Hello,

We make small brushed coreless motors and want a finished product to carry them: a toy quadcopter for children, with a lit guard ring round its four propellers. It will be flown in living rooms and sheltered gardens, down to about 0 °C. We plan 200,000 a year.

It must use four of our 7 x 20 mm motors: 3.7 V, 48,000 rpm free, 0.8 ohm, with a 1 mm knurled shaft. The winding bears 1.4 A for a whole flight. Power is a single 3.7 V lithium cell. We supply the 2.4 GHz hand transmitter and a USB charging lead, which we will fit with your connector.

For the gift box, keep it within 200 mm square and 45 mm high, and under 70 g. A charge should give five minutes in the air. For flips, it needs a lift of at least one and a half times its weight down to half charge.

Children will crash it. It must survive a 1 m fall onto a hard floor, and a jammed propeller must stop by itself within half a second. It should notice a pale wall a quarter of a metre away and turn back. It has one button, for power. A child must be able to change the battery without tools and unable to fit it the wrong way round. A parent should be able to replace a broken propeller by hand. EN 71-1 and EN 62115 apply.

Besides motor winding and assembly, we have presses, lathes, a moulding hall with its own toolroom, and ultrasonic welding. Our usual suppliers cover circuit boards, die casting, sheet metal, rubber, springs, cold-formed parts, foam, plating and printing.

Please send us a design we can tool up for.

Kind regards

**Design reasoning**

## What the brief asks of each rotor

I set a budget of 55 g. Adding up the pieces gives about 63 g, so I size everything with 63.

- **Hover:** 0.063 x 9.81 / 4 = 0.155 N per rotor.
- **Flips:** one and a half times that, 0.23 N, with a half-empty cell.
- **Fall:** 0.063 x 9.81 x 1 m = 0.62 J, on a foot, a ring edge or all four feet at once.
- **Jam:** the blade tip should push a finger only lightly until the motor is cut.

## Fitting four rotors and a hub inside one ring

The hub has to hold a 33 mm flight board, which makes it 41 mm wide. Propellers of 69.6 mm on 84 mm centres pass its corners with 1.4 mm to spare in plan, and each other with 14.4 mm. The ring goes round them with 2.1 mm at the closest point. That gives 173.4 mm across the flats.

| Question | Chosen | Alternative | Why the alternative loses |
|---|---|---|---|
| Guard | one rounded-square ring, about 600 mm round | a hoop round each rotor | about 4 x π x 79 = 990 mm of ring and light strip |
| Guard | rotors open from above and below | grilles over and under them | hover power grows as weight^1.5: 7 g of grilles cuts the flight to 5.4 / (70 / 63)^1.5 = 4.6 min, and their drag takes lift that the flips need |
| Drive | one gear stage, 27:13 | same propeller straight on the motor | hover needs 1.3 / 0.736 = 1.8 A; the winding bears 1.4 A |
| Drive | 69.6 mm propeller | 55 mm propeller, direct | ideal lift power grows as 1/diameter: a quarter more, out of a five-minute cell |
| Motor place | 6 mm inboard of the rotor | 6 mm outboard | (65.4 / 53.4)² = 1.5 times the motors' inertia in yaw |
| Legs | separate tubes under the motors | tubes moulded on the frame | their slots face the diagonals, across the frame's slides, and a broken leg scraps the frame |
| Battery | cell in a hard case that slides in | bare pouch behind a door | a child handles a soft lithium cell and can lose the door |

## Gears, shaft and lift

The motor gives 3.7 V / 5,027 rad/s = 0.736 mN m per ampere. A rotor hovers at 9,300 rpm on 1.3 mN m. Through 2.08:1 that takes 0.85 A, or about 1.05 A with friction.

| Rotor state | Torque | Motor current |
|---|---|---|
| Hover | 1.3 mN m | 1.05 A |
| Winding's lasting limit | 1.8 mN m | 1.4 A |
| Full throttle, 13,300 rpm, 0.32 N | 2.6 mN m | 2.05 A |
| Controller's limit | 3.7 mN m | 2.9 A |

Full throttle is therefore for climbs and flips only.

The gears are module 0.3 at 6 mm centres. At the current limit the tooth load is 3.7 / 4.05 = 0.91 N, and the root stress about 0.91 / (2.2 x 0.3 x 0.3) = 4.6 MPa. Acetal on nylon runs dry at that load, but wear and the shock of a blade's strike have to be tested.

Open gears would pick up hair, so a 0.7 mm lid closes each pod. The propeller's stem passes through a 4.8 mm hole in it, with about 0.4 mm to spare all round. The lid is welded on, so a child can't lift it off; the price is that a worn wheel means a new frame.

The steel shaft turns in two bronze bushes that span 5.6 mm. Its head sits underneath, so lift pulls the head against a nylon washer and the lower bush and pushes that bush further into its seat. The propeller presses onto a knurl and pulls off again. The wheel has a tighter fit, and that pull doesn't load it, so it stays on.

## Crashes go past the motors

The frame is one moulding: hub, ring, four spokes, four arms with gear pods, and eight struts. A skirt under the hub ties the legs of the arms and spokes together.

Each motor is pushed up into its pod, where six crush ribs grip it. The tube below is the landing leg. It stands 0.3 mm clear of the motor's end. Its flange bears on the pod's rim, a spigot takes side loads, and two screws hold it.

The red mouldings and the propellers are PP of an impact copolymer grade, because plain PP turns brittle near 0 °C. It is softer, so the blades' bend and the hub's grip on the knurl have to be tested.

## Light and wall sensing

The LED strip lies in a milky sleeve 4 mm high, squeezed into a 3.6 mm groove in the ring's outer face. Sixteen barbs hold it. Its 24 LEDs sit about 25 mm apart.

Four infrared emitters look out from the spoke ends, below the ring. One receiver in the body serves all four, because they fire in turn and the controller knows which one was lit. It looks down, so a pale floor may answer before a wall, which has to be tested.

## Battery that fits one way

The peak current is about 11.9 A, and the 0.32 Ah, 40 C cell gives 12.8 A. The case slides in from the rear on three pairs of rails. Two barbs on a sprung tongue hold it until a thumb presses the key. Ribs under its rear end strike the first rails if it is offered back to front. One connector blade stands upright and the other lies flat.

## Pieces and how they are made

At 200,000 a year every plastic piece earns a mould. Most walls are 0.7 mm, with 0.7° of draft on the deep ones.

| Piece | Material | Process | What it asks of the shape |
|---|---|---|---|
| Frame | PP | injection moulding | open channels below; four slides form the light groove |
| Cap, button, spoke covers | PP | injection moulding; the cap is then flamed and pad-printed | slides over the cap's hook barbs |
| Lower housing | PP | injection moulding | windows over the rails let the core through |
| Motor tubes | PP | injection moulding | slots open upward, in the line of draw |
| Battery case and its lid, pod lids | PP | injection moulding, then ultrasonic welding | a shear joint |
| Propellers, two of each hand | PP | injection moulding | parting follows the camber |
| Pinion / wheel | acetal / PA6 | injection moulding | straight teeth |
| Rotor shaft | stainless steel 304 | cold heading, knurl rolling, grinding | steps that shrink from the head up |
| Flight board | FR4 | etched, placed, reflowed | notch for one-way fitting |
| Dampers, emitter sleeves | silicone | press moulding | the dampers' flanges strip out |
| Barometer foam, cell pad | foam | die cutting | flat blanks |

Bushes, washers, LEDs, the light strip with its sleeve, infrared receiver, switch, connectors, cell and 20 thread-forming screws are bought. The motors come from the customer's line.

## Leads

Motor leads leave the motor's foot, rise through a slot and a duct in the tube, and run in the channel under the arm to the board. Emitter leads run in the spokes, under covers. No lead goes to the lower housing, so it comes off freely. The antenna is about 31 mm of wire under the cap, a quarter wave at 2.4 GHz.

## Assembly and service

1. Press in the bushes. Put each shaft up from below and press its wheel on from above. Weld on the pod lids.
2. Push in the motors with their pinions, and screw on the tubes.
3. Roll in the light strip, seat the emitters and screw on the spoke covers.
4. Screw the board down on its dampers. Fit the battery plug and receiver, then plug in the leads.
5. Screw on the lower housing, set the button on its switch and snap on the cap.
6. Press on the propellers by hand of rotation, then slide in the battery.

Two screws free a motor tube, and the motor then pulls out downward. Its plug is reached by taking off the lower housing.

## Check against the brief

| Target | Verdict |
|---|---|
| 200 mm square, 45 mm high | met: 173.4 mm square, 37.5 mm |
| Under 70 g | to be tested: the pieces drawn add up to about 63 g, 8 g over my own budget, which leaves 7 g for the leads, the solder and the chips on the board |
| Five minutes | to be tested: at a duty of about 0.63 the cell gives 4 x 1.05 x 0.63 + 0.2 = 2.85 A; 0.32 Ah / 2.85 A = 6.7 min of hover to empty, 5.4 on four fifths of the charge; that is at 63 g, and it falls to 5 min at 63 x (5.4 / 5)^(2/3) = 66 g, so the leads, the solder and the chips may weigh only 3 g together |
| Lift 1.5 times weight at half charge | to be tested: an estimated 12,000 rpm gives 4 x 0.26 N, 1.7 times; still 1.5 at 70 g |
| Motor's 1.4 A | met in hover (1.05 A); exceeded in bursts at full throttle; nothing limits their length yet, so please tell us how long the winding bears 2.05 A, and the controller must hold to it |
| 1 m fall | not met yet: a flat fall is estimated at 40 MPa in the arms, which may whiten; the copolymer yields at about 25 MPa, so they need a stronger section; falls on one foot, or upside down on the propellers' hubs, have to be worked out too |
| 0 °C | to be tested, the copolymer propellers first, then flight time and lift with a cold cell, whose 12.8 A is only 8 % over the peak even when warm |
| Jammed propeller | not met yet: at full throttle it is cut after 0.3 s; tip force until then 3.7 / 34.8 = 0.11 N; at hover's duty a jam draws only about 0.63 x 3.7 / 0.9 = 2.6 A, under the 2.9 A that starts the cut, so that threshold must follow the duty |
| Pale wall at 0.25 m | to be tested: estimated to work at 0.3 m; dark walls are seen later, and sunlight blinds it, so a sunny garden is a miss: is sensing indoors and in shade enough for you? |
| One button, for power | met |
| Battery: no tools, one way | met by the shape; a child's thumb on the latch is to be tested |
| Propeller by hand | to be tested: estimated pull 30 to 60 N, firm for a parent; tolerances spread the grip from 0.015 to 0.105 mm, so both ends need testing; either hand fits any shaft, so propellers and pods need marks, which the model lacks |
| Transmitter, charging lead | to be tested with the customer's units |
| EN 71-1, EN 62115 | to be tested |

There are three more weak spots, and all stay open. A long hair can still wind in through the gap between a propeller's stem and the pod's lid, which has to be tested. The rotors are open from above and below and can hurt a finger or an eye, so a warning to keep hands, hair and faces away has to be printed on the cap and on the box; it isn't in the model yet. A blade's strike at full throttle has to be tested. A hard side blow can push the ring through its 2.1 mm gap into a blade. Its bend must be worked out, and the ring stiffened or moved out if it touches.

## Sunlight still blinds it

The model that follows has no wall sensing that works in the sun. If indoors and shade aren't enough for you, another sensor has to be worked out, with its mass and current. Your answer holds up the release.

design.py (build123d, millimetres) builds the pieces and their assembly, and ends with product, the parts list, where each made piece names the folder of its shop programs. Its other words: bodies: what moves as one, the first standing still; joins: how the copies of a body hold; joints: a tree, each at 0 in the pose drawn; after: joints that move first; holds_by: the pair that keeps a setting, or hand, or load; flexible: thin and springy; couples: gears, screws, belts and cables; cables: drawn only; order: each copy with the way it comes from, and how far; show: about six seconds of the product at work; comes_out: pulls right out; in_place: wound, tied or threaded where it sits; limbs: a latch, tab or flap that bends as part of its piece; yearly: how many are made in a year; spec: the ratings, loads, sizes and flows of such a product; drives: what moves each axis; balances: it walks, flies, swims or balances; tolerances: datums, sizes and fits that matter, by piece. Part 1 of 2:

FILE: design.py
"""Toy quadcopter with a lit guard ring. +y is forward; the battery slides in from the rear."""
import functools
import math

from build123d import *


WALL = 0.7  # frame, tubes, housing and battery case
SHELL = 0.7  # cap and button
LEAN = math.tan(math.radians(0.7))  # draft
PLAY = 0.1  # between mouldings that lie in each other

# Thread-forming screws, 1.4 mm
SCREW_D, SCREW_L, SCREW_HEAD_D, SCREW_HEAD_H = 1.4, 4, 2.7, 1.15
PILOT_D, CLEAR_D, BOSS_D = 1.1, 1.6, 3
PILOT_DEPTH = 4.2
SCREW_PITCH, SCREW_FLANGE_D, SCREW_FLANGE_T = 0.45, 4.5, 0.3  # the board's screws have washer heads

# Guard ring: the inner face, and its section as offsets from that face
RING_HALF, RING_BOW_R, RING_CORNER_R = 81.7, 360, 22
RING_Z, RING_TOP, RING_W = 25.5, 35.5, 5
RING_EDGE_Z, LIP_Z = 34.1, 29.3
BAND_Z, BAND_H, BAND_WALL = 30, 3.6, 0.3  # the light band is a soft sleeve of 4 mm, which the groove squeezes by a tenth
CHANNEL_BACK, BAND_FRONT = 0.8, RING_W - 0.05
KEEPER_W, KEEPER_H, KEEPER_AT, KEEPER_ANGLES = 3, 0.4, 4.05, (1.3, 6.6)  # sixteen barbs under the upper lip keep the sleeve in
STRIP_W, STRIP_T, STRIP_GAP, STRIP_BACK = 2.5, 0.2, 5, 1.85
STRIP_Z = BAND_Z + BAND_H / 2
LAMPS, LAMP_W, LAMP_T = 24, 2, 0.8
FEED_W, FEED_TOP = 1.4, 27.1  # slot for the strip's leads

# Hub and cap: rounded squares about the same four centres, as (height, offset from the cap's top edge)
CAP_HALF, CAP_R, CAP_TOP, CAP_Z = 17.6, 11, 34, 31
CAP_TIERS = [(CAP_Z, 1.6), (32, 1.4), (CAP_TOP, 0)]
DECK_Z, DECK_TOP = RING_Z, 26.6
HUB_TIERS = [(DECK_Z, 2.9), (27.6, 2.85), (29.2, 2.55), (29.3, 2.3), (30.9, 1.95), (CAP_Z, 1.65)]
HUB_BORE = 0.7
SKIRT_T, ARM_NOTCH, SPOKE_NOTCH = 0.85, (2.4, 23.4), (5, DECK_Z)  # the skirt under the hub, and (width, top) of its notches for the leads
HOOK_W, HOOK_T, HOOK_BARB, HOOK_NOSE, TAB_DEPTH = 4, 0.8, 0.45, 1.3, 1.2
BEZEL, BEZEL_R, BEZEL_H = 12, 4, 0.7
CAP_BLEND, BEZEL_BLEND = 1.2, 0.5
BUTTON, BUTTON_R, BUTTON_TOP = 8.6, 2.5, 34.8
BUTTON_FLANGE, BUTTON_FLOAT, BUTTON_LEAD_IN = 0.8, 0.45, 0.3  # the float keeps the cap from pressing the switch
BUTTON_RIB_X, BUTTON_LEG_L, BUTTON_LEG_PLAY = 1, 1.6, 0.15

# Spokes, as (radius, half width, height of the shoulder, half width of the crown, top)
SPOKE_Z = 21
SPOKE_ROOT = (18.6, 5.5, 27.8, 2.5, 30.3)
SPOKE_END = (83, 3.9, 26.5, 2, 28)
SPOKE_ROOM = (20.8, 81.5)
SPOKE_SCREW_X = 65
COVER_FROM, COVER_RAIL, COVER_WINDOWS, COVER_WINDOW_X, COVER_WINDOW_L, COVER_BRIDGE = 19.4, 1, 3, 22, 12, 1.6
CLIP_X, CLIP_W, CLIP_H = 76.4, 2, 2.4
EMITTER_X, EMITTER_Z, EMITTER_D, EMITTER_FLANGE_D, EMITTER_PITCH = 76.3, 23.8, 3, 3.8, 2.54  # T-1 lamp
SLEEVE_D, SLEEVE_L, SLEEVE_BORE, SADDLE_X, EMITTER_PIN = 4.2, 4.1, 2.7, 79, 4

# Rotors stand on the diagonals; each motor stands inboard of its rotor
ROTOR_XY = 42
ROTOR_R = ROTOR_XY * math.sqrt(2)
MODULE, PINION_TEETH, WHEEL_TEETH, PROFILE_SHIFT, BACKLASH = 0.3, 13, 27, 0.3, 0.09
CENTRES = MODULE * (PINION_TEETH + WHEEL_TEETH) / 2
MOTOR_R = ROTOR_R - CENTRES

# Arms, as (radius, half width, height of the shoulder)
ARM_Z, ARM_TOP, ARM_BEVEL = 20, 26.2, 0.8
ARM_ROWS = [(19, 6.8, 25.8), (23, 4.9, 25.8), (27, 3.3, 25.6), (31, 2.5, 24.8), (35, 2.2, 24.3), (40, 2.1, 24.2), (45, 2.1, 24.2), (50, 2.1, 24.2)]

# Struts run from the rotor's axis to the ring, and rise on the way
STRUT_ANGLE, STRUT_W, STRUT_CROWN, STRUT_SIDE, STRUT_H = 59.5, 4.2, 2.2, 2.8, 5.6
STRUT_FROM, STRUT_TO, STRUT_Z, STRUT_RISE = 4, 41, 19.9, 0.155
STRUT_ROOM = (7, 38.4)

# Gear pods
POD_R, POD_MOTOR_R, POD_Z, POD_SHOULDER, POD_TOP, POD_RIM = 6.4, 4.7, 19, 29.1, 30, 1.3  # a lid lies on the top
POD_FLOOR = 26
MOTOR_D, MOTOR_L, MOTOR_Z, MOTOR_SHAFT_D, MOTOR_SHAFT_L = 7, 20, 25.2, 1, 4.3  # coreless motor 7 x 20
MOTOR_GRIP, CRUSH_GRIP, CRUSH_R = (-0.06, 0.06), (0.16, 0.26), 0.3  # socket and its six crush ribs, tight at the mouth and at the floor
MOTOR_END_PLAY, MOTOR_KNURL, PINION_HOLE_D = 0.3, 0.04, 5
POD_SCREW_X, POD_SCREW_Y, BEARING_Z = -0.7, 4, 21.2
BUSH_BORE, BUSH_D, BUSH_L, BUSH_FLANGE_D, BUSH_FLANGE_T, BUSH_GRIP = 1.5, 3, 2, 3.8, 0.4, (0.07, 0.16)
WASHER_D, WASHER_T, END_PLAY = 3.2, 0.3, 0.4
JOURNAL_D, SPINDLE_D, SHAFT_HEAD_D, SHAFT_HEAD_H, SHAFT_TOP = 1.46, 1.2, 2.8, 0.6, 34.8
WHEEL_GRIP, PROP_GRIP = 0.08, 0.06  # on the shaft's knurl: the wheel stays on, and a propeller pulls off with 30 to 60 N
BORE_BAND, KNURL_BAND = 0.03, 0.015  # plus or minus, on the pressed bores of propeller, wheel and pinion, and over the shaft's knurl
WHEEL_Z, WHEEL_T = POD_FLOOR + BUSH_FLANGE_T + END_PLAY / 2, 2.2
PINION_Z, PINION_T, PINION_GRIP = 26.3, 3, 0.01
WASHER_Z = BEARING_Z - BUSH_FLANGE_T - WASHER_T
SHAFT_Z = WASHER_Z - END_PLAY / 2 - SHAFT_HEAD_H

# Motor tubes with their feet
TUBE_Z, TUBE_TOP, FOOT_D, SLOT_W = 2.4, POD_Z - WALL, 7, 1.5
SLOTS = [(25, 6, 5.1), (-25, 6, 5.1), (180, 3.7, 6.2)]  # (angle, lower end, reach); the inboard one runs lower for the motor's leads
DUCT_Z, DUCT_REACH, DUCT_W = 13.9, 7.8, 4
GUSSET_TIP_X, GUSSET_DEPTH = 2.8, 3.7  # where a gusset runs out, and its depth at the tube's axis
SPIGOT_H, SCREW_PAD_T, MOTOR_SIDE_PLAY = 1.8, 1.2, 0.15

# Propellers; a blade lies along x and leads toward +y
PROP_R, PROP_TOP, PROP_Z = 34.8, 37.5, WHEEL_Z + WHEEL_T
PROP_HUB_D, PROP_STEM_D, PROP_NECK_Z, PROP_CUP_D, PROP_CUP_DEPTH = 4.9, 4.2, 34.4, 3.2, 2.2
BLADE_LEAD = [(1, 1.6), (PROP_R, 2.3)]
BLADE_TRAIL = [(PROP_R, -3.1), (9.7, -7.3), (5.4, -3.4), (1, -1.6)]
BLADE_TIP_R, BLADE_T = 2, 0.7
BLADE_ROWS = [(0.5, 36.6, 0.24, 0.03), (9.7, 36.2, 0.22, 0.031), (PROP_R + 1, 34.9, 0.08, 0.03)]  # radius, height at the leading edge, slope, camber
BLADE_NOSE_Y, BLADE_SPAN_Y = 1.9, (3.4, -2.5, -8.4)
PHASE_CCW, PHASE_CW = 25, 62

# Lower housing
BODY_HALF_X, BODY_HALF_Y, BODY_CORNER_R, BODY_R, BODY_Z = 14.2, 23.5, 3, 20.4, 6.4
POST_X, POST_Y, POST_D, POST_Z, POST_BORE_D, POST_TOP = 11.6, 20.8, 4.4, 5.4, 2.9, 19.8
POST_SEAT = 0.8
BAY_HALF, BAY_TOP, BAY_FRONT = 9.2, 16.9, 17.6
RAIL_W, RAIL_L, RAIL_T, RAIL_YS, RAIL_RAMP = 1.3, 6, 1.1, (-14.6, -2), (1.5, 0.6)
LEDGE_X, WEDGE_END_X = 3.2, 15  # the foremost pair of rails reaches in so far, and takes the battery's barbs
ROOF_WINDOW_W, ROOF_WINDOWS, SHUT_OFF = 12, [(-20.5, -9.5), (-7, 2.5), (5, 15.5)], math.tan(math.radians(3))  # from y to y
RECEIVER_X, RECEIVER_Z, RECEIVER_SIZE, RECEIVER_LENS_D = -14.8, 7.3, (5, 6, 3), 4
JAW_W, JAW_TOP = 3.8, 26  # two jaws of the frame carry the receiver, and the housing's floor shuts it in

CASE_HALF, CASE_Z, CASE_TOP, CASE_FRONT, CASE_REAR = BAY_HALF - 0.2, BODY_Z + WALL, BAY_TOP - 0.25, BAY_FRONT - PLAY, PLAY - BODY_HALF_Y
CASE_SEAM, NOSE_CHAMFER = CASE_TOP - 1.05, 0.6
WELD_DEPTH, WELD_GRIP, WELD_LIP_T = 0.6, 0.15, 0.6  # shear joint: the lid's lip is so much a side too large, and melts into the case's wall
CELL_W, CELL_L, CELL_T, CELL_BOARD_L = 16, 33.5, 7.5, 4  # size 751632, and 1.5 longer for its protection board
CELL_Y, CELL_Z = CASE_REAR + WALL + 2 * PLAY + CELL_L / 2, CASE_TOP - WALL - CELL_T
CELL_PAD, CELL_PAD_Y = (10, 20, 0.9), -10.5  # squeezed by 28 %; it gives as the cell swells
THUMB_RIB_PITCH, THUMB_RIB_H = 1.7, 1.1
# The latch is a tongue in the case's floor; its square barbs hold until a thumb presses it in with about 2 N
LATCH_W, LATCH_T, LATCH_SLOT, LATCH_ROOT_Y, LATCH_Y, LATCH_TIP_Y = 12, 0.9, 1, 1.5, 13.2, 15.3
LATCH_BARB, LATCH_PLAY, LATCH_KEY_W, LATCH_KEY_H = 0.8, 0.15, 5, 1.5
LATCH_PAD, LATCH_SPINE_H = (15, 9), 0.6  # the pad passes between the rails
LATCH_LIFT = round(math.degrees(math.atan2(LATCH_BARB + 0.3, LATCH_Y - LATCH_ROOT_Y)), 1)
# Blade connector: the plus blade stands upright and the minus blade lies flat, so that it mates one way only
CONTACT_SIZE, CONTACT_Z, BLADE_PITCH, CONTACT_BLADE = (8, 4, 5), CELL_Z + CELL_T / 2, 3.5, (0.5, 3.5, 2)
SOCKET_FLANGE, SOCKET_GROOVE = 0.5, 0.7
SOCKET_Y = CASE_FRONT + PLAY / 2 + SOCKET_FLANGE - CONTACT_SIZE[1] / 2
PLUG_Y = SOCKET_Y + CONTACT_SIZE[1] + PLAY
PLUG_TOP, PLUG_EAR_T, PLUG_POST_D = CONTACT_Z + CONTACT_SIZE[2] / 2, 1.5, 2.4
PLUG_PINS, PLUG_PIN_GRIP = [(6.2, 1.6), (-6.2, 1.2)], 0.04  # (x, diameter): unlike, so that the plug sits one way only

# Flight board
BOARD, BOARD_R, BOARD_T, BOARD_Z, BOARD_HOLE_XY, BOARD_HOLE_D = 33, 8.5, 0.8, 28.1, 11.5, 3.8
BOARD_KEY_X, BOARD_NOTCH, BOARD_KEY_TOP = 6, (2, 1.2), 30.5  # a notch in the front edge and a rib in the hub let the board in one way only
DAMPER_D, DAMPER_T, DAMPER_SQUEEZED, STUD_D, LUG_W = 5, 0.75, 0.6, 2.8, 5.2
BOARD_TOP = BOARD_Z + BOARD_T
LUG_TOP, STUD_TOP = BOARD_Z - DAMPER_SQUEEZED, BOARD_TOP + DAMPER_SQUEEZED
SWITCH_SIZE, SWITCH_H, SWITCH_KNOB_D, SWITCH_TRAVEL = (3.2, 4.2, 1.8), 2.5, 2, 0.2
FOAM, FOAM_T, FOAM_R, BAROMETER_AT = 5, 3, 0.5, (-12.6, 5.6)
# Sockets, as (width, depth, height); the first lead of each is its plus, and lies toward the socket's own -y
MOTOR_SOCKET, SIGNAL_SOCKET, RECEIVER_SOCKET, LIGHT_SOCKET = (4.2, 4.5, 1.55), (4, 2.9, 4.2), (5, 2.9, 4.2), (3.8, 2.2, 2.3)
MOTOR_PITCH, SIGNAL_PITCH, LIGHT_PITCH = 1.2, 1, 0.8  # Molex Pico-EZmate, JST SH and JST SUR
SOCKET_WALL, PLUG_PROUD = 0.45, 1
SOCKET_R, MOTOR_SOCKET_T, EMITTER_SOCKET_T = 12.4, 3.1, -4.4
LIGHT_SOCKET_AT, RECEIVER_SOCKET_AT, SUPPLY_PADS_Y, SUPPLY_PITCH, ANTENNA_AT = (3.3, -6.6), (-6, 0), 7, 4.6, (-8.8, -14.2)
MOTOR_LEAD_D, SIGNAL_LEAD_D, LIGHT_LEAD_D, SUPPLY_LEAD_D = 0.7, 0.5, 0.4, 1.5  # thin-walled wire of 0.08, 0.035, 0.035 and 0.5 mm2
LOOP_Z = 21.3  # where the leads turn up into their plugs

QUARTERS = [Rot(0, 0, 90 * k) for k in range(4)]
DIAGONALS = [Rot(0, 0, 45 + 90 * k) for k in range(4)]  # front right, front left, rear left, rear right
UP = (Align.CENTER, Align.CENTER, Align.MIN)
DOWN = (Align.CENTER, Align.CENTER, Align.MAX)


# ---------------------------------------------------------------- outlines; each grows by an offset


def ring_corner():
    """Centre of the ring's corner arc on the diagonal, where the bowed sides are tangent to it."""
    back = RING_BOW_R - RING_HALF
    return (math.sqrt(2 * (RING_BOW_R - RING_CORNER_R) ** 2 - back**2) - back) / 2


def ring_outline(grow):
    c, r = ring_corner(), RING_CORNER_R + grow
    a = math.atan2(c, c + RING_BOW_R - RING_HALF)
    x, y, d = c + r * math.cos(a), c + r * math.sin(a), c + r / math.sqrt(2)
    with BuildSketch() as outline:
        with BuildLine():
            for k in range(4):
                for arc in ([(x, -y), (RING_HALF + grow, 0), (x, y)], [(x, y), (d, d), (y, x)]):
                    ThreePointArc(*[Vector(p).rotate(Axis.Z, 90 * k) for p in arc])
        make_face()
    return outline.sketch


def rounded(width, length, radius, at=(0, 0)):
    def outline(grow):
        with BuildSketch() as sketch, Locations(at):
            if radius:
                RectangleRounded(width + 2 * grow, length + 2 * grow, radius + grow)
            else:
                Rectangle(width + 2 * grow, length + 2 * grow)
        return sketch.sketch

    return outline


def disc(diameter, at=(0, 0)):
    def outline(grow):
        with BuildSketch() as sketch, Locations(at):
            Circle(diameter / 2 + grow)
        return sketch.sketch

    return outline


def pear(big, small, reach):
    """Two circles and their tangents: the big one on the origin, the small one at x = reach."""

    def outline(grow):
        way = math.copysign(1, reach)
        c = (big - small) / reach
        s = math.sqrt(1 - c * c)
        a, b = big + grow, small + grow
        with BuildSketch() as sketch:
            with BuildLine():
                ThreePointArc((a * c, a * s), (-way * a, 0), (a * c, -a * s))
                Line((a * c, -a * s), (reach + b * c, -b * s))
                ThreePointArc((reach + b * c, -b * s), (reach + way * b, 0), (reach + b * c, b * s))
                Line((reach + b * c, b * s), (a * c, a * s))
            make_face()
        return sketch.sketch

    return outline


cap_outline = rounded(2 * CAP_HALF, 2 * CAP_HALF, CAP_R)
box_outline = rounded(2 * BODY_HALF_X, 2 * BODY_HALF_Y, BODY_CORNER_R)
drum_outline = disc(2 * BODY_R)
pod_outline = pear(POD_R, POD_MOTOR_R, -CENTRES)
tube_outline = disc(2 * POD_MOTOR_R, (-CENTRES, 0))
foot_outline = disc(FOOT_D, (-CENTRES, 0))
duct_outline = rounded(DUCT_REACH - 3, DUCT_W, 0, (-CENTRES - (DUCT_REACH + 3) / 2, 0))
blade_slot = rounded(CONTACT_SIZE[0] + 2 * PLAY, CONTACT_BLADE[1] + 1.2, 0, (0, PLUG_Y - (CONTACT_SIZE[1] + CONTACT_BLADE[1]) / 2 + 0.3))


def tiers(outline, *levels):
    """Sections of one outline at (height, offset), for a loft."""
    return [Pos(0, 0, z) * outline(grow) for z, grow in levels]


def drafted(outline, z0, z1, grow=0.0):
    """The ends of a wall that draws in from z0 toward z1."""
    return tiers(outline, (z0, grow), (z1, grow - LEAN * abs(z1 - z0)))


def beam_section(x, half, bottom, shoulder, crown, top, wall=0.0):
    """Across a spoke, arm or strut: drafted sides, two bevels and a crown. With a wall: the channel in it, open below."""
    slope = math.atan2(top - shoulder, half - crown)
    low = bottom - (1 if wall else 0)
    half, crown = half - wall, crown - wall * math.tan(slope / 2)
    shoulder, top = shoulder - wall * math.tan(math.pi / 4 - slope / 2), top - wall
    side = [(half + LEAN * (bottom - low), low), (half - LEAN * (shoulder - bottom), shoulder), (crown, top)]
    with BuildSketch(Plane.YZ.offset(x)) as section:
        Polygon(*side, *[(-y, z) for y, z in side[::-1]], align=None)
    return section.sketch


def spoke_row(x):
    f = (x - SPOKE_ROOT[0]) / (SPOKE_END[0] - SPOKE_ROOT[0])
    return [a + f * (b - a) for a, b in zip(SPOKE_ROOT, SPOKE_END)]


def spoke_sections(*radii, wall=0.0):
    return [beam_section(x, half, SPOKE_Z, shoulder, crown, top, wall) for x, half, shoulder, crown, top in map(spoke_row, radii)]


def arm_sections(wall=0.0):
    return [beam_section(x, half, ARM_Z, shoulder, half - ARM_BEVEL, ARM_TOP, wall) for x, half, shoulder in ARM_ROWS]


def strut_bottom(reach):
    return STRUT_Z + STRUT_RISE * (reach - STRUT_FROM)


def strut_place(side):
    return Pos(ROTOR_R, 0) * Rot(0, 0, side * STRUT_ANGLE)


def strut_sections(side, *reaches, wall=0.0):
    return [strut_place(side) * beam_section(x, STRUT_W / 2, strut_bottom(x), strut_bottom(x) + STRUT_SIDE, STRUT_CROWN / 2, strut_bottom(x) + STRUT_H, wall) for x in reaches]


def notch_section(x, width, top, bottom=SPOKE_Z - 1):
    """A round-topped notch across x, open below."""
    with BuildSketch(Plane.YZ.offset(x)) as section:
        with BuildLine():
            side, centre, foot = width / 2, top - width / 2, width / 2 + LEAN * (top - bottom)
            Polyline((side, centre), (foot, bottom), (-foot, bottom), (-side, centre))
            ThreePointArc((-side, centre), (0, top), (side, centre))
        make_face()
    return section.sketch


# ---------------------------------------------------------------- frame


def pilot_hole(depth):
    """Cored for a thread-forming screw, with draft."""
    with BuildPart() as hole:
        Cone((PILOT_D + LEAN * depth) / 2, (PILOT_D - LEAN * depth) / 2, depth, align=UP)
    return hole.part


@functools.cache
def guard_ring():
    with BuildPart() as ring:
        loft(tiers(ring_outline, (LIP_Z, RING_W), (RING_EDGE_Z, RING_W), (RING_TOP, WALL - 0.1)), ruled=True)
        loft(tiers(ring_outline, (RING_Z, WALL), (LIP_Z, CHANNEL_BACK)), ruled=True)
        loft(tiers(ring_outline, (RING_Z, 0), (RING_TOP, LEAN * (RING_TOP - RING_Z))), ruled=True, mode=Mode.SUBTRACT)
        add(light_channel(), mode=Mode.SUBTRACT)
    return ring.part


def keeper_places():
    """Along the ring's bowed sides, with x outward from its inner face."""
    return [q * Pos(RING_HALF - RING_BOW_R, 0) * Rot(0, 0, side * angle) * Pos(RING_BOW_R, 0) for q in QUARTERS for angle in KEEPER_ANGLES for side in (1, -1)]


def keeper_plan(start, end, grow=0.0):
    """Narrows outward, so that the slides draw past it."""
    edge = [(x, KEEPER_W / 2 + 0.2 * (RING_W - x) + grow) for x in (start, end + grow)]
    with BuildSketch() as plan:
        Polygon(*[(x, -y) for x, y in edge], *edge[::-1], align=None)
    return plan.sketch


def keeper_pin(top):
    """The steel that forms a keeper's inner face, and leaves a window in the lower lip."""
    with BuildPart() as pin:
        loft([Pos(0, 0, z) * keeper_plan(WALL / 2, KEEPER_AT, SHUT_OFF * (top - z)) for z in (LIP_Z, top)], ruled=True)
    return pin.part


def light_channel():
    """The groove round the ring, which opens outward for the slides."""
    top = BAND_Z + BAND_H
    with BuildPart() as channel:
        extrude(Pos(0, 0, BAND_Z) * ring_outline(RING_W + 1), amount=BAND_H, dir=(0, 0, 1))
        with Locations(*keeper_places()):
            add(keeper_pin(top))
        with BuildSketch(Plane.XY.offset(top)), Locations(*keeper_places()):
            add(keeper_plan(KEEPER_AT, RING_W + 2))
        extrude(amount=-KEEPER_H, mode=Mode.SUBTRACT)
        extrude(Pos(0, 0, RING_Z) * ring_outline(CHANNEL_BACK), amount=RING_TOP - RING_Z, dir=(0, 0, 1), mode=Mode.SUBTRACT)
    return channel.part


def inside_ring():
    return tiers(ring_outline, (POD_Z - 1, WALL - 0.2), (RING_Z, WALL - 0.05), (RING_TOP, WALL - 0.05))


@functools.cache
def spoke_skin():
    with BuildPart() as spoke:
        loft(spoke_sections(SPOKE_ROOT[0], SPOKE_END[0]), ruled=True)
        loft(inside_ring(), ruled=True, mode=Mode.INTERSECT)
    return spoke.part


@functools.cache
def spoke_room():
    """The wire channel under a spoke, round a screw boss and the two ribs that seat the emitter."""
    with BuildPart() as room:
        loft(spoke_sections(SPOKE_ROOT[0] - 1, SPOKE_END[0], wall=WALL), ruled=True)
        loft(drafted(rounded(SPOKE_ROOM[1] - SPOKE_ROOT[0] + 2, 20, 0, ((SPOKE_ROOM[1] + SPOKE_ROOT[0] - 2) / 2, 0)), SPOKE_Z - 1, RING_TOP, 0.05), ruled=True, mode=Mode.INTERSECT)
        loft(drafted(rounded(10, 20, 0, (SPOKE_ROOM[0] - 5, 0)), RING_TOP, DECK_Z, 0.1), ruled=True, mode=Mode.SUBTRACT)  # the hub's wall runs through
        loft(drafted(disc(BOSS_D, (SPOKE_SCREW_X, 0)), RING_TOP, SPOKE_Z + WALL, 0.1), ruled=True, mode=Mode.SUBTRACT)
        with Locations((SPOKE_SCREW_X, 0, SPOKE_Z + WALL)):
            add(pilot_hole(PILOT_DEPTH + 1.5))
        for x in (EMITTER_X - PLAY - WALL / 2, SADDLE_X):
            loft(drafted(rounded(WALL, 20, 0, (x, 0)), RING_TOP, SPOKE_Z + WALL + PLAY, 0.1), ruled=True, mode=Mode.SUBTRACT)
        extrude(notch_section(EMITTER_X - 2, EMITTER_D + 2 * PLAY, EMITTER_Z + EMITTER_D / 2 + PLAY), amount=SPOKE_END[0] - EMITTER_X + 2, dir=(1, 0, 0))
        extrude(notch_section(SADDLE_X - 1, SLEEVE_D, EMITTER_Z + SLEEVE_D / 2), amount=2, dir=(1, 0, 0))
        with Locations((CLIP_X, 0, SPOKE_Z - 1)):
            with Locations((0, SPOKE_END[1], 0), (0, -SPOKE_END[1], 0)):
                Box(CLIP_W, 2, CLIP_H + 1, align=UP)
    return room.part


@functools.cache
def corner_skin():
    """Arm, gear pod and two struts, along x."""
    with BuildPart() as corner:
        for side in (1, -1):
            loft(strut_sections(side, STRUT_FROM, STRUT_TO), ruled=True)
        loft([Rot(0, 0, 45) * s for s in inside_ring()], ruled=True, mode=Mode.INTERSECT)
        loft(arm_sections())
        draft = LEAN * (POD_SHOULDER - POD_Z)
        loft([Pos(ROTOR_R, 0) * s for s in tiers(pod_outline, (POD_Z, 0), (POD_SHOULDER, -draft), (POD_TOP, WALL - POD_RIM))], ruled=True)
    return corner.part


def pod_screws():
    return [(POD_SCREW_X, side * POD_SCREW_Y) for side in (1, -1)]


@functools.cache
def pod_room():
    """Under a pod's floor: the motor's socket, a closed ring, and the room round the bearing boss and the two screw bosses."""
    with BuildPart() as room:
        loft(drafted(pod_outline, POD_Z - 1, MOTOR_Z, -WALL), ruled=True)
        loft(drafted(disc(MOTOR_D + 2 * WALL, (-CENTRES, 0)), MOTOR_Z, POD_Z - 1, 0.1), ruled=True, mode=Mode.SUBTRACT)
        loft(drafted(rounded(2 * CENTRES, 20, 0, (POD_SCREW_X - BOSS_D / 2 + 0.4 - CENTRES, 0)), MOTOR_Z, POD_Z - 1), ruled=True, mode=Mode.SUBTRACT)
        loft(drafted(disc(BUSH_D + 2 * WALL), MOTOR_Z, BEARING_Z, 0.1), ruled=True, mode=Mode.SUBTRACT)
        loft(drafted(rounded(BOSS_D - 0.8, 20, 0, (POD_SCREW_X, 0)), MOTOR_Z, BEARING_Z), ruled=True, mode=Mode.SUBTRACT)
        for x, y in pod_screws():
            loft(drafted(rounded(BOSS_D, 2 * BOSS_D, BOSS_D / 2 - 0.3, (x, y + math.copysign(BOSS_D / 2, y))), MOTOR_Z, POD_Z - 1, 0.1), ruled=True, mode=Mode.SUBTRACT)
        with Locations(*[(x, y, POD_Z - 1) for x, y in pod_screws()]):
            add(pilot_hole(PILOT_DEPTH + 1.5))
        loft(drafted(disc(BUSH_FLANGE_D), POD_Z - 1, BEARING_Z, 1.5 * PLAY), ruled=True)  # way for the lower bush's flange
        with Locations((-CENTRES, 0, POD_Z)):
            Cone(*[(MOTOR_D - grip) / 2 for grip in MOTOR_GRIP], MOTOR_Z - POD_Z, align=UP)
            Cone(MOTOR_D / 2 + 0.15, MOTOR_D / 2 - 0.1, 0.4, align=UP)
        with Locations((-CENTRES, 0, POD_Z + 0.6)), PolarLocations((MOTOR_D - CRUSH_GRIP[0]) / 2 + CRUSH_R, 6, 30):
            Cone(CRUSH_R, CRUSH_R + (CRUSH_GRIP[1] - CRUSH_GRIP[0]) / 2, MOTOR_Z - POD_Z - 0.6, align=UP, mode=Mode.SUBTRACT)
        with Locations((0, 0, BEARING_Z)):
            Cone(BUSH_D / 2 + 0.2, BUSH_D / 2 - 0.1, 0.3, align=UP)
    return room.part


def strut_room(side):
    """The channel under a strut."""
    start, end = STRUT_ROOM
    with BuildPart() as room:
        loft(strut_sections(side, start - 1, end + 1, wall=WALL), ruled=True)
        loft([strut_place(side) * s for s in drafted(rounded(end - start, 10, 0, ((start + end) / 2, 0)), POD_Z - 1, RING_TOP, 0.1)], ruled=True, mode=Mode.INTERSECT)
    return room.part


@functools.cache
def corner_room():
    with BuildPart() as room:
        loft(arm_sections(WALL))
        with Locations((ARM_ROWS[0][0], 0, DECK_Z)):
            Box(20, 20, 2, align=UP, mode=Mode.SUBTRACT)
        loft([Pos(ROTOR_R, 0) * s for s in drafted(pod_outline, POD_TOP, POD_Z - 1, -0.05)], ruled=True, mode=Mode.SUBTRACT)  # the channel ends at the pod's wall
        add([strut_room(side) for side in (1, -1)])
        with Locations((ROTOR_R, 0)):
            add(pod_room())
            loft([Pos(ROTOR_R, 0) * s for s in drafted(pod_outline, POD_TOP, POD_FLOOR, -POD_RIM)], ruled=True)  # the gear cup
            with Locations((0, 0, BEARING_Z)):
                Cone(*[(BUSH_D - grip) / 2 for grip in BUSH_GRIP], POD_FLOOR - BEARING_Z, align=UP)  # one core pin lines up both bushes
            with Locations((0, 0, POD_FLOOR)):
                Cone(BUSH_D / 2 - 0.1, BUSH_D / 2 + 0.2, 0.3, align=DOWN)
            with Locations((-CENTRES, 0, MOTOR_Z - 1)):
                Cylinder(PINION_HOLE_D / 2, 2, align=UP)
    return room.part


def hub_skirt():
    """Carries the hub's wall down, and ties the legs of the arms and spokes to it and to each other."""
    with BuildPart() as skirt:
        loft(drafted(cap_outline, DECK_Z + PLAY, SPOKE_Z, HUB_BORE + SKIRT_T), ruled=True)
        loft(drafted(cap_outline, SPOKE_Z, DECK_Z + PLAY, HUB_BORE + 0.05), ruled=True, mode=Mode.SUBTRACT)
        for places, (width, top) in ((QUARTERS, SPOKE_NOTCH), (DIAGONALS, ARM_NOTCH)):
            for place in places:
                loft([place * s for s in drafted(rounded(10, width, 0, (ARM_ROWS[0][0], 0)), SPOKE_Z - 1, top + PLAY, 0.1)], ruled=True, mode=Mode.SUBTRACT)
    return skirt.part


def receiver_jaw():
    """Hangs from the skirt beside the receiver; the receiver stops against the rib on its inner face."""
    x0, inner, stop = -CAP_HALF - HUB_BORE - 0.3, RECEIVER_SIZE[1] / 2, RECEIVER_Z + RECEIVER_SIZE[2]
    blade = rounded(JAW_W, WALL, 0, (x0 + JAW_W / 2, inner + WALL / 2))
    with BuildPart() as jaw:
        loft(tiers(blade, (RECEIVER_Z, -0.15), (RECEIVER_Z + 0.5, 0), (stop, 0.02), (JAW_TOP, 0.02 + LEAN * (JAW_TOP - stop))), ruled=True)
        loft(drafted(rounded(WALL, 1.2, 0, (x0 + JAW_W - 1, inner)), JAW_TOP, stop, 0.18), ruled=True)
    return jaw.part


def post_places():
    return [(sx * POST_X, sy * POST_Y) for sx in (1, -1) for sy in (1, -1)]


def board_holes():
    return [(sx * BOARD_HOLE_XY, sy * BOARD_HOLE_XY) for sx in (1, -1) for sy in (1, -1)]


def hub_fittings():
    """What stands in and hangs under the hub."""
    with BuildPart() as fittings:
        add(hub_skirt())
        add([receiver_jaw(), mirror(receiver_jaw(), Plane.XZ, mode=Mode.PRIVATE)])
        # two posts with pins carry the battery plug
        for x, pin in PLUG_PINS:
            loft(drafted(disc(PLUG_POST_D, (x, PLUG_Y)), DECK_Z + PLAY, PLUG_TOP, 0.1), ruled=True)
            with Locations((x, PLUG_Y, PLUG_TOP - PLUG_EAR_T + 0.3)):
                Cylinder(pin / 2, 2 * PLUG_EAR_T, align=UP)
                Cone(pin / 2 - 0.2, pin / 2, 0.3, align=DOWN)
        # the rib that enters the flight board's notch
        key = (BOARD / 2 - BOARD_NOTCH[1] + 0.4, CAP_HALF + HUB_BORE + 0.3)
        loft(drafted(rounded(1, key[1] - key[0], 0, (BOARD_KEY_X, sum(key) / 2)), DECK_Z, BOARD_KEY_TOP), ruled=True)
        # lugs and studs for the flight board: each screw seats on its stud, and so squeezes the damper by a fifth
        hole_r = BOARD_HOLE_XY * math.sqrt(2)
        with BuildSketch(Plane.XY.offset(DECK_Z)):
            with PolarLocations(hole_r + 2.6, 4, 45):
                Rectangle(5.2, LUG_W)
            with Locations(*board_holes()):
                Circle(LUG_W / 2)
        extrude(amount=LUG_TOP - DECK_Z)
        with Locations(*[(x, y, DECK_Z - 1.2) for x, y in board_holes()]):
            Cylinder(STUD_D / 2, STUD_TOP - DECK_Z + 1.2, align=UP)
        with Locations(*[(x, y, STUD_TOP) for x, y in board_holes()]):
            add(pilot_hole(PILOT_DEPTH + 0.3), rotation=(180, 0, 0), mode=Mode.SUBTRACT)
        # bosses for the lower housing
        for place in post_places():
            loft(drafted(disc(BOSS_D, place), DECK_Z, POST_TOP), ruled=True)
        with Locations(*[(x, y, POST_TOP) for x, y in post_places()]):
            add(pilot_hole(PILOT_DEPTH + 1), mode=Mode.SUBTRACT)
    return fittings.part


def make_frame():
    with BuildPart() as frame:
        # hub, and the roofs over the two ends of the lower housing
        loft(tiers(cap_outline, *HUB_TIERS), ruled=True)
        loft(tiers(box_outline, (DECK_Z, 0), (DECK_TOP - 0.4, 0), (DECK_TOP + 0.3, -1.8)), ruled=True)
        add(guard_ring())
        with Locations(*QUARTERS):
            add(spoke_skin())
        with Locations(*DIAGONALS):
            add(corner_skin())
        with Locations(*QUARTERS):
            add(spoke_room(), mode=Mode.SUBTRACT)
        with Locations(*DIAGONALS):
            add(corner_room(), mode=Mode.SUBTRACT)
        loft(drafted(cap_outline, CAP_Z, DECK_Z - 0.3, HUB_BORE), ruled=True, mode=Mode.SUBTRACT)
        add(hub_fittings())
        # way for the light strip's leads at the front spoke
        with Locations((0, EMITTER_X - 2, EMITTER_Z)):
            Box(FEED_W, RING_HALF + 2 - EMITTER_X + 2, FEED_TOP - EMITTER_Z, align=(Align.CENTER, Align.MIN, Align.MIN), mode=Mode.SUBTRACT)
        with Locations((0, RING_HALF + CHANNEL_BACK + 0.05, LIP_Z - 1)):
            Box(STRIP_GAP, RING_W, 2.5, align=(Align.CENTER, Align.MIN, Align.MIN), mode=Mode.SUBTRACT)
    return frame.part


def make_cap():
    ceiling, reach = CAP_TOP - SHELL, CAP_HALF + HUB_BORE - 0.15
    with BuildPart() as cap:
        loft(tiers(cap_outline, *CAP_TIERS), ruled=True)
        fillet(cap.edges().group_by(Axis.Z)[-1], CAP_BLEND)
        loft(tiers(cap_outline, (CAP_Z, HUB_BORE), (31.7, HUB_BORE - 0.1), (ceiling, -0.6)), ruled=True, mode=Mode.SUBTRACT)
        loft(tiers(rounded(BEZEL, BEZEL, BEZEL_R), (CAP_TOP, 0), (CAP_TOP + BEZEL_H, -0.05)), ruled=True)
        fillet(cap.edges().group_by(Axis.Z)[-1], BEZEL_BLEND)
        loft(drafted(rounded(BUTTON, BUTTON, BUTTON_R), CAP_TOP + BEZEL_H, ceiling, 0.22), ruled=True, mode=Mode.SUBTRACT)
        loft(tiers(rounded(BUTTON, BUTTON, BUTTON_R), (ceiling, 0.2 + BUTTON_LEAD_IN), (ceiling + BUTTON_LEAD_IN, 0.2)), ruled=True, mode=Mode.SUBTRACT)
        # two hooks catch under the hub's wall, two tabs centre the cap
        catch = DECK_Z - 2 * PLAY
        for side in (1, -1):
            with BuildSketch(Plane.XZ):
                hook = [(reach - HOOK_T - 0.1, ceiling + 0.1), (reach - 0.5, ceiling + 0.1), (reach + 0.3, CAP_Z + 0.8), (reach + 0.3, CAP_Z), (reach, CAP_Z), (reach, catch), (reach + 0.1 + HOOK_BARB, catch),
                        (reach + 0.1 + HOOK_BARB, catch - 0.2), (reach - 0.2, catch - HOOK_NOSE), (reach - HOOK_T + 0.05, catch - HOOK_NOSE)]
                Polygon(*[(side * x, z) for x, z in hook[::-side]], align=None)
            extrude(amount=HOOK_W / 2, both=True)
            with BuildSketch(Plane.YZ):
                tab = [(reach - HOOK_T, ceiling + 0.1), (reach - 0.5, ceiling + 0.1), (reach + 0.3, CAP_Z + 0.8), (reach + 0.3, CAP_Z), (reach, CAP_Z), (reach - 0.1, CAP_Z - TAB_DEPTH), (reach - HOOK_T, CAP_Z - TAB_DEPTH)]
                Polygon(*[(side * y, z) for y, z in tab[::-side]], align=None)
            extrude(amount=HOOK_W, both=True)
    return cap.part


def make_button():
    outline, flange_top = rounded(BUTTON, BUTTON, BUTTON_R), CAP_TOP - SHELL - BUTTON_FLOAT
    with BuildPart() as button:
        loft(drafted(outline, flange_top, BUTTON_TOP), ruled=True)
        fillet(button.edges().group_by(Axis.Z)[-1], BEZEL_BLEND)
        loft(drafted(outline, flange_top - SHELL, flange_top, BUTTON_FLANGE), ruled=True)
        loft(drafted(outline, flange_top - SHELL, BUTTON_TOP - SHELL, -SHELL), ruled=True, mode=Mode.SUBTRACT)
        # three ribs rest on the switch's plunger; their legs straddle its body, and hold the button square until the cap is on
        ceiling, rest, outer = BUTTON_TOP - SHELL + PLAY, BOARD_TOP + SWITCH_H, BUTTON / 2 - SHELL + PLAY
        ribs = [(Plane.XZ, SWITCH_SIZE[0]), *[(Plane.YZ.offset(side * BUTTON_RIB_X), SWITCH_SIZE[1]) for side in (1, -1)]]
        for plane, across in ribs:
            inner, tip = across / 2 + BUTTON_LEG_PLAY, rest - BUTTON_LEG_L
            edge = [(outer, ceiling), (outer, flange_top - SHELL), (inner + 0.8, tip), (inner + 0.3, tip), (inner, tip + 0.4), (inner, rest)]
            with BuildSketch(plane):
                Polygon(*edge, *[(-u, z) for u, z in edge[::-1]], align=None)
            extrude(amount=WALL / 2, both=True)
    return button.part


def make_spoke_cover():
    """Closes a spoke's channel and holds the emitter in its seat; its two tabs show in the spoke's sides."""
    half = lambda x: spoke_row(x)[1] - WALL - PLAY
    ends = [(x, half(x)) for x in (COVER_FROM, SPOKE_ROOM[1] - PLAY)]
    clip_half = spoke_row(CLIP_X)[1] - 0.05
    with BuildPart() as cover:
        with BuildSketch(Plane.XY.offset(SPOKE_Z)):
            Polygon(*[(x, -y) for x, y in ends], *ends[::-1], align=None)
            with Locations((CLIP_X, 0)):
                Rectangle(CLIP_W - 2 * PLAY, 2 * clip_half)
            with Locations((SPOKE_SCREW_X, 0)):
                Circle(CLEAR_D / 2, mode=Mode.SUBTRACT)
            for k in range(COVER_WINDOWS):  # windows save mass, and the bridges between them carry the leads
                start = COVER_WINDOW_X + k * (COVER_WINDOW_L + COVER_BRIDGE)
                window = [(x, half(x) - COVER_RAIL) for x in (start, start + COVER_WINDOW_L)]
                Polygon(*[(x, -y) for x, y in window], *window[::-1], align=None, mode=Mode.SUBTRACT)
        extrude(amount=WALL)
        with Locations(*[(CLIP_X, side * (clip_half - WALL / 2), SPOKE_Z) for side in (1, -1)]):
            Box(CLIP_W - 2 * PLAY, WALL, CLIP_H - PLAY, align=UP)
    return cover.part


def tube_slot(angle, end, reach):
    """A slot with a round lower end in the tube's wall, at an angle from outboard; it cuts the flange as far as reach from the tube's axis."""
    start = MOTOR_D / 2 - 0.3
    section = Pos(0, 0, 2 * end) * FLIP * notch_section(start, SLOT_W, end, 2 * end - ARM_Z)
    with BuildPart() as slot:
        extrude(section, amount=reach - start, dir=(1, 0, 0))
    return Pos(-CENTRES, 0) * Rot(0, 0, angle) * slot.part


def tube_gussets():
    """The pod's two flanks, carried down to the tube."""
    low = TUBE_TOP - GUSSET_DEPTH
    with BuildPart() as gussets:
        loft(drafted(pod_outline, POD_Z, low), ruled=True)
        loft(drafted(pod_outline, low, POD_Z, -WALL - 0.05), ruled=True, mode=Mode.SUBTRACT)
        with BuildSketch(Plane.XZ):
            Polygon((-CENTRES - 1, TUBE_TOP), (-CENTRES - 1, low), (-CENTRES, low), (GUSSET_TIP_X, TUBE_TOP), align=None)
        extrude(amount=POD_R, both=True, mode=Mode.INTERSECT)
    return gussets.part


def tube_spigot():
    """A lip that enters the pod's large end, and ends against the two screw bosses."""
    with BuildPart() as spigot:
        loft(tiers(disc(2 * POD_R), (POD_Z, -WALL - PLAY), (POD_Z + SPIGOT_H - 0.4, -WALL - PLAY - 0.02), (POD_Z + SPIGOT_H, -WALL - PLAY - 0.3)), ruled=True)
        loft(drafted(disc(2 * POD_R), POD_Z + SPIGOT_H, POD_Z, -2 * WALL - PLAY), ruled=True, mode=Mode.SUBTRACT)
        with Locations((POD_SCREW_X + BOSS_D / 2 + 1.5 * PLAY, 0, POD_Z)):
            Box(2 * POD_R, 2 * POD_R, SPIGOT_H, align=(Align.MAX, Align.CENTER, Align.MIN), mode=Mode.SUBTRACT)
    return spigot.part


def make_motor_tube():
    """The landing leg, which closes a gear pod from below: tube with its foot, two gussets, three slots, and the duct for the motor's leads."""
    foot, duct = foot_outline, duct_outline
    draft = LEAN * (TUBE_TOP - TUBE_Z)
    with BuildPart() as tube:
        loft(drafted(duct, ARM_Z, DUCT_Z), ruled=True)
        loft(tiers(pod_outline, (POD_Z, PLAY), (ARM_Z, PLAY + 0.05)), ruled=True, mode=Mode.SUBTRACT)
        loft(drafted(pod_outline, POD_Z, TUBE_TOP), ruled=True)
        loft(tiers(tube_outline, (TUBE_TOP, -0.05), (TUBE_Z + 0.4, -0.05 - draft), (TUBE_Z, -0.4 - draft)), ruled=True)
        loft(tiers(foot, (TUBE_Z, 0), (0.6, -0.05), (0, -0.6)), ruled=True)
        add(tube_gussets())
        add(tube_spigot())
        with BuildSketch(Plane.XY.offset(TUBE_TOP)):  # between the gussets the flange is thicker under the screws
            add(pod_outline(-WALL / 2))
            with Locations((POD_SCREW_X - 1, 0)):
                Rectangle(BOSS_D + 2.6, 2 * POD_R, mode=Mode.INTERSECT)
        extrude(amount=WALL - SCREW_PAD_T)
        loft(drafted(tube_outline, POD_Z, TUBE_Z + WALL, -WALL - 0.05), ruled=True, mode=Mode.SUBTRACT)
        loft(tiers(foot, (TUBE_Z + WALL, -WALL), (WALL + 0.3, -WALL - 0.05), (WALL, -WALL - 0.35)), ruled=True, mode=Mode.SUBTRACT)
        # three stepped ribs stand just clear of the motor's rear end: they keep it from dropping or rocking, and pass it no landing load
        step = MOTOR_Z - MOTOR_L - MOTOR_END_PLAY
        with Locations((-CENTRES, 0, step)), PolarLocations(MOTOR_D / 2 + MOTOR_SIDE_PLAY + 0.25, 3):
            Box(0.5, 1.2, 2.7, align=UP)
        with Locations((-CENTRES, 0, TUBE_Z + 0.3)), PolarLocations(MOTOR_D / 2, 3):
            Box(1.3, 1.2, step - TUBE_Z - 0.3, align=UP)
        add([tube_slot(*slot) for slot in SLOTS], mode=Mode.SUBTRACT)
        # a pad backs the shaft's head while a propeller is pushed on
        with Locations((0.9, 0, POD_Z)):
            Box(3.2, 3, SHAFT_Z - END_PLAY - POD_Z, align=UP)
        loft(drafted(duct, ARM_Z, DUCT_Z + WALL, -WALL), ruled=True, mode=Mode.SUBTRACT)
        with Locations(*[(x, y, POD_Z) for x, y in pod_screws()]):
            Hole(CLEAR_D / 2, SCREW_PAD_T)
    return tube.part


def make_pod_lid():
    """Keeps hair out of the gears; it is welded into the pod's rim, and the propeller's stem passes through it."""
    rim, lip = WALL - POD_RIM, WELD_GRIP - POD_RIM
    with BuildPart() as lid:
        loft(tiers(pod_outline, (POD_TOP, rim), (POD_TOP + WALL, rim - 0.3)), ruled=True)
        # the lip of the shear joint, as moulded, with a lead-in; it ends above the gears
        loft(tiers(pod_outline, (POD_TOP, lip), (POD_TOP - WELD_DEPTH + 0.2, lip), (POD_TOP - WELD_DEPTH, lip - 0.2)), ruled=True)
        loft(drafted(pod_outline, POD_TOP - WELD_DEPTH, POD_TOP, lip - WELD_LIP_T), ruled=True, mode=Mode.SUBTRACT)
        with Locations((0, 0, POD_TOP)):
            Cylinder(PROP_STEM_D / 2 + 3 * PLAY, WALL, align=UP, mode=Mode.SUBTRACT)
    return lid.part


# ---------------------------------------------------------------- rotor drive


def gear_outline(teeth, shift):
    """Involute teeth of 20 degrees, one of them on +x."""
    pitch = MODULE * teeth / 2
    base, tip, root = pitch * math.cos(math.radians(20)), pitch + MODULE * (0.9 + shift), pitch - MODULE * (1.3 - shift)
    involute = lambda r: math.tan(a := math.acos(min(base / r, 1))) - a
    thickness = MODULE * (math.pi / 2 + 2 * shift * math.tan(math.radians(20))) - BACKLASH / 2
    half = lambda r: thickness / (2 * pitch) + involute(pitch) - involute(r)
    start = max(base, root)
    flank = [start, start + 0.4 * (tip - start), tip]
    at = lambda r, a: (r * math.cos(a), r * math.sin(a))
    with BuildSketch() as outline:
        with BuildLine():
            for k in range(teeth):
                a, b = 2 * math.pi * k / teeth, 2 * math.pi * (k + 1) / teeth
                ThreePointArc(*[at(r, a - half(r)) for r in flank])
                Line(at(tip, a - half(tip)), at(tip, a + half(tip)))
                ThreePointArc(*[at(r, a + half(r)) for r in flank[::-1]])
                ThreePointArc(at(start, a + half(start)), at(root, (a + b) / 2), at(start, b - half(start)))
        make_face()
    return outline.sketch


def make_pinion():
    bore = (MOTOR_SHAFT_D - PINION_GRIP) / 2
    with BuildPart() as pinion:
        extrude(gear_outline(PINION_TEETH, PROFILE_SHIFT), amount=PINION_T, dir=(0, 0, 1))
        Cylinder(bore, PINION_T, align=UP, mode=Mode.SUBTRACT)
        chamfer(pinion.edges().filter_by(GeomType.CIRCLE).filter_by(lambda e: e.is_closed), 0.2)
    return pinion.part


def make_gear_wheel():
    with BuildPart() as wheel:
        extrude(gear_outline(WHEEL_TEETH, -PROFILE_SHIFT), amount=WHEEL_T, dir=(0, 0, 1))
        Cylinder((SPINDLE_D - WHEEL_GRIP) / 2, WHEEL_T, align=UP, mode=Mode.SUBTRACT)  # left sharp, to stop on the shaft's shoulder
    return wheel.part


def shaft_profile(journal=JOURNAL_D):
    """(radius, height) from the head, which takes the lift, over the journal to the knurled spindle."""
    shoulder, top = WHEEL_Z - SHAFT_Z, SHAFT_TOP - SHAFT_Z
    return [(0, 0), (SHAFT_HEAD_D / 2 - 0.15, 0), (SHAFT_HEAD_D / 2, 0.15), (SHAFT_HEAD_D / 2, SHAFT_HEAD_H), (journal / 2, SHAFT_HEAD_H), (journal / 2, shoulder - 0.1),
            (journal / 2 - 0.05, shoulder), (SPINDLE_D / 2, shoulder), (SPINDLE_D / 2, top - 0.3), (SPINDLE_D / 2 - 0.2, top), (0, top)]


def make_rotor_shaft():
    with BuildPart() as shaft:
        with BuildSketch(Plane.XZ):
            Polygon(*shaft_profile(), align=None)
        revolve(axis=Axis.Z)
    return shaft.part


def blade_height(row, y):
    _, height, slope, camber = row
    return height - slope * (BLADE_NOSE_Y - y) - camber * (BLADE_NOSE_Y - y) ** 2


def blade_sections():
    """Cambered sections, wider than the blade, which its planform trims."""
    sections = []
    for row in BLADE_ROWS:
        halves = [BLADE_T / 2 * math.hypot(1, row[2] + 2 * row[3] * (BLADE_NOSE_Y - y)) for y in BLADE_SPAN_Y]
        upper, lower = ([(y, blade_height(row, y) + way * h) for y, h in zip(BLADE_SPAN_Y, halves)] for way in (1, -1))
        with BuildSketch(Plane.YZ.offset(row[0])) as section:
            with BuildLine():
                ThreePointArc(*upper)
                Line(upper[-1], lower[-1])
                ThreePointArc(*lower[::-1])
                Line(lower[0], upper[0])
            make_face()
        sections.append(section.sketch)
    return sections


def blade_planform():
    with BuildSketch() as planform:
        with BuildLine():
            Polyline(BLADE_TRAIL[3], *BLADE_LEAD, *BLADE_TRAIL[:2])
            ThreePointArc(*BLADE_TRAIL[1:])
        make_face()
        fillet(planform.vertices().group_by(Axis.X)[-1], BLADE_TIP_R)
        fillet(planform.vertices().sort_by(Axis.Y)[0], 0.8)
    return planform.sketch


def propeller(hand):
    with BuildPart() as blade:
        loft(blade_sections(), ruled=True)
        extrude(blade_planform(), amount=PROP_TOP + 1, dir=(0, 0, 1), mode=Mode.INTERSECT)
        if hand < 0:
            mirror(about=Plane.XZ, mode=Mode.REPLACE)
    bore, cup = (SPINDLE_D - PROP_GRIP) / 2, PROP_TOP - PROP_CUP_DEPTH
    with BuildPart() as prop:
        with BuildSketch(Plane.XZ):
            Polygon((bore + 0.3, PROP_Z), (PROP_STEM_D / 2 - 0.1, PROP_Z), (PROP_STEM_D / 2, PROP_NECK_Z - 0.6), (PROP_HUB_D / 2, PROP_NECK_Z), (PROP_HUB_D / 2, PROP_TOP - 0.2),
                    (PROP_HUB_D / 2 - 0.15, PROP_TOP), (PROP_CUP_D / 2, PROP_TOP), (PROP_CUP_D / 2 - 0.05, cup), (0, cup), (0, PROP_Z), align=None)
        revolve(axis=Axis.Z)
        with PolarLocations(0, 3):
            add(blade.part)
        with Locations((0, 0, cup)):
            Cone(PROP_CUP_D / 2 - 0.05, PROP_CUP_D / 2, PROP_CUP_DEPTH, align=UP, mode=Mode.SUBTRACT)
        with Locations((0, 0, PROP_Z)):
            Cylinder(bore, cup - PROP_Z, align=UP, mode=Mode.SUBTRACT)
            Cone(bore + 0.3, bore, 0.3, align=UP, mode=Mode.SUBTRACT)
    return prop.part


def make_propeller_ccw():
    return propeller(1)


def make_propeller_cw():
    return propeller(-1)

# ---------------------------------------------------------------- lower housing and battery


def bay_tiers(wall=0.0):
    """The battery's tunnel, open below and at the rear, with rounded upper edges."""
    outline = rounded(2 * BAY_HALF, 2 * BODY_HALF_Y + BAY_FRONT, 1, (0, BAY_FRONT / 2 - BODY_HALF_Y))
    low = BODY_Z - 2
    return tiers(outline, (low, wall + LEAN * (BAY_TOP - low)), (BAY_TOP - 1.1 + 0.2 * wall, wall), (BAY_TOP - 0.35 + 0.7 * wall, 0.7 * wall - 0.3), (BAY_TOP + wall, 0.3 * wall - 0.9))


def rail_rows():
    """(inner edge, middle) of each pair of rails; the last pair ends just behind the battery's barbs."""
    return [*[(BAY_HALF - RAIL_W + 0.15, y) for y in RAIL_YS], (LEDGE_X, LATCH_Y - LATCH_PLAY - RAIL_L / 2)]


def rail_outlines():
    outer = BAY_HALF + RAIL_W
    return [rounded(outer - x, RAIL_L, 0, (side * (outer + x) / 2, y)) for side in (1, -1) for x, y in rail_rows()]


def rail_core(rail):
    return tiers(rail, (CASE_Z, 0.15), (BAY_TOP + WALL, 0.15 + SHUT_OFF * (BAY_TOP - BODY_Z)))


def rail_ramps():
    """What is taken off the rear end of each rail, so that the battery's nose rides up."""
    run, drop = RAIL_RAMP
    with BuildPart() as ramps:
        with BuildSketch(Plane.YZ), Locations(*[(y - RAIL_L / 2, CASE_Z) for _, y in rail_rows()]):
            Polygon((0, 0), (0, -drop), (run, 0), align=None)
        extrude(amount=2 * BAY_HALF, both=True)
        loft(bay_tiers(), ruled=True, mode=Mode.INTERSECT)
    return ramps.part


@functools.cache
def housing_room():
    """Inside the lower housing, round the battery's tunnel and the four corner posts."""
    floor = BODY_Z + WALL
    with BuildPart() as room:
        for outline in (box_outline, drum_outline):
            loft(drafted(outline, DECK_Z, floor, -WALL), ruled=True)
        loft(bay_tiers(WALL), ruled=True, mode=Mode.SUBTRACT)
        for side in (1, -1):  # webs tie the tunnel to the front posts
            loft(drafted(disc(1.8, (side * (BAY_HALF + 0.3), BAY_FRONT + 0.4)), BODY_Z, BAY_TOP + WALL / 2), ruled=True, mode=Mode.SUBTRACT)
        for x, y in post_places():
            loft(drafted(rounded(POST_D + 2, POST_D + 2, 0.6, (x + math.copysign(1, x), y + math.copysign(1, y))), BODY_Z, POST_TOP, 0.2), ruled=True, mode=Mode.SUBTRACT)
    return room.part


def make_lower_housing():
    floor = BODY_Z + WALL
    with BuildPart() as housing:
        for outline in (box_outline, drum_outline):
            loft(drafted(outline, DECK_Z, BODY_Z), ruled=True)
        for place in post_places():
            loft(tiers(disc(POST_D, place), (BODY_Z, 0), (POST_Z + 0.2, -0.02), (POST_Z, -0.1)), ruled=True)
        add(housing_room(), mode=Mode.SUBTRACT)
        loft(bay_tiers(), ruled=True, mode=Mode.SUBTRACT)
        # notches for the spokes and the arms
        for place, width in zip(QUARTERS, (2 * BAY_HALF, 2 * SPOKE_ROOT[1]) * 2):  # at the sides the hub's skirt fills the notch
            loft([place * s for s in drafted(rounded(10, width, 0, (SPOKE_ROOT[0] + 3, 0)), DECK_Z, SPOKE_Z - 0.05, 2 * PLAY)], ruled=True, mode=Mode.SUBTRACT)
        for place in DIAGONALS:
            loft([place * s for s in drafted(arm_plan, DECK_Z, ARM_Z - 0.05, 2 * PLAY)], ruled=True, mode=Mode.SUBTRACT)
        # screws
        for place in post_places():
            loft(drafted(disc(POST_BORE_D, place), POST_Z, POST_TOP - POST_SEAT, 0.15), ruled=True, mode=Mode.SUBTRACT)
        with Locations(*[(x, y, POST_TOP) for x, y in post_places()]):
            Hole(CLEAR_D / 2, 2)
        # three pairs of rails carry the battery; the windows over them let the mould through
        for rail in rail_outlines():
            loft(rail_core(rail), ruled=True, mode=Mode.SUBTRACT)
            extrude(Pos(0, 0, CASE_Z) * rail(0), amount=RAIL_T, dir=(0, 0, -1))
        add(rail_ramps(), mode=Mode.SUBTRACT)
        # a wedge under each of the foremost rails carries it across to the outer wall
        wedge = [(LEDGE_X, CASE_Z - RAIL_T), (BAY_HALF, POST_Z), (BAY_HALF + RAIL_W, POST_Z), (WEDGE_END_X, BODY_Z), (LEDGE_X, BODY_Z)]
        with BuildSketch(Plane.XZ.offset(-rail_rows()[-1][1])):
            Polygon(*wedge, align=None)
            mirror(about=Plane.YZ)
        extrude(amount=RAIL_L / 2, both=True)
        # windows in the tunnel's roof save mass
        with BuildSketch(Plane.XY.offset(BAY_TOP)):
            for start, end in ROOF_WINDOWS:
                with Locations((0, (start + end) / 2)):
                    RectangleRounded(ROOF_WINDOW_W, end - start, 1)
        extrude(amount=WALL, mode=Mode.SUBTRACT)
        # a rib closes under and behind the battery plug, whose blades pass through the slot
        seat, plug = CONTACT_Z - CONTACT_SIZE[2] / 2 - 2 * PLAY, rounded(*CONTACT_SIZE[:2], 0, (0, PLUG_Y))
        loft(drafted(rounded(1, CONTACT_SIZE[1] + 2 * WALL, 0, (0, PLUG_Y + 0.4)), floor, PLUG_TOP), ruled=True)
        loft(tiers(plug, (seat, 1.5 * PLAY), (PLUG_TOP - 1.5, 2 * PLAY), (PLUG_TOP, 0.45)), ruled=True, mode=Mode.SUBTRACT)
        loft(blade_slot_tiers(), ruled=True, mode=Mode.SUBTRACT)
        # the window for the infrared receiver
        with Locations((RECEIVER_X, 0, floor)):
            Hole(RECEIVER_LENS_D / 2 + 2 * PLAY, WALL)
    return housing.part


def blade_slot_tiers():
    """Widens upward, so that it finds the plug as the housing goes on."""
    return tiers(blade_slot, (CONTACT_Z - CONTACT_SIZE[2] / 2 - 2 * PLAY, PLAY), (BAY_TOP + WALL, 0.55))


def arm_plan(grow):
    """Round an arm's flared root."""
    edge = [(15, ARM_ROWS[0][1]), *[(x, half) for x, half, _ in ARM_ROWS[:4]]]
    with BuildSketch() as plan:
        Polygon(*[(x, -y - 1.2 * grow) for x, y in edge], *[(x, y + 1.2 * grow) for x, y in edge[::-1]], align=None)
    return plan.sketch


def case_outline(grow):
    return rounded(2 * CASE_HALF, CASE_FRONT - CASE_REAR, 1.2, (0, (CASE_FRONT + CASE_REAR) / 2))(grow)


def socket_notch():
    """The notch in the case's front wall, down which the socket's grooves slide."""
    return rounded(CONTACT_SIZE[0] - 2 * SOCKET_GROOVE + 2 * PLAY, 2 * WALL + 1, 0, (0, CASE_FRONT - 0.5)), CONTACT_Z - CONTACT_SIZE[2] / 2 + SOCKET_GROOVE - PLAY / 2
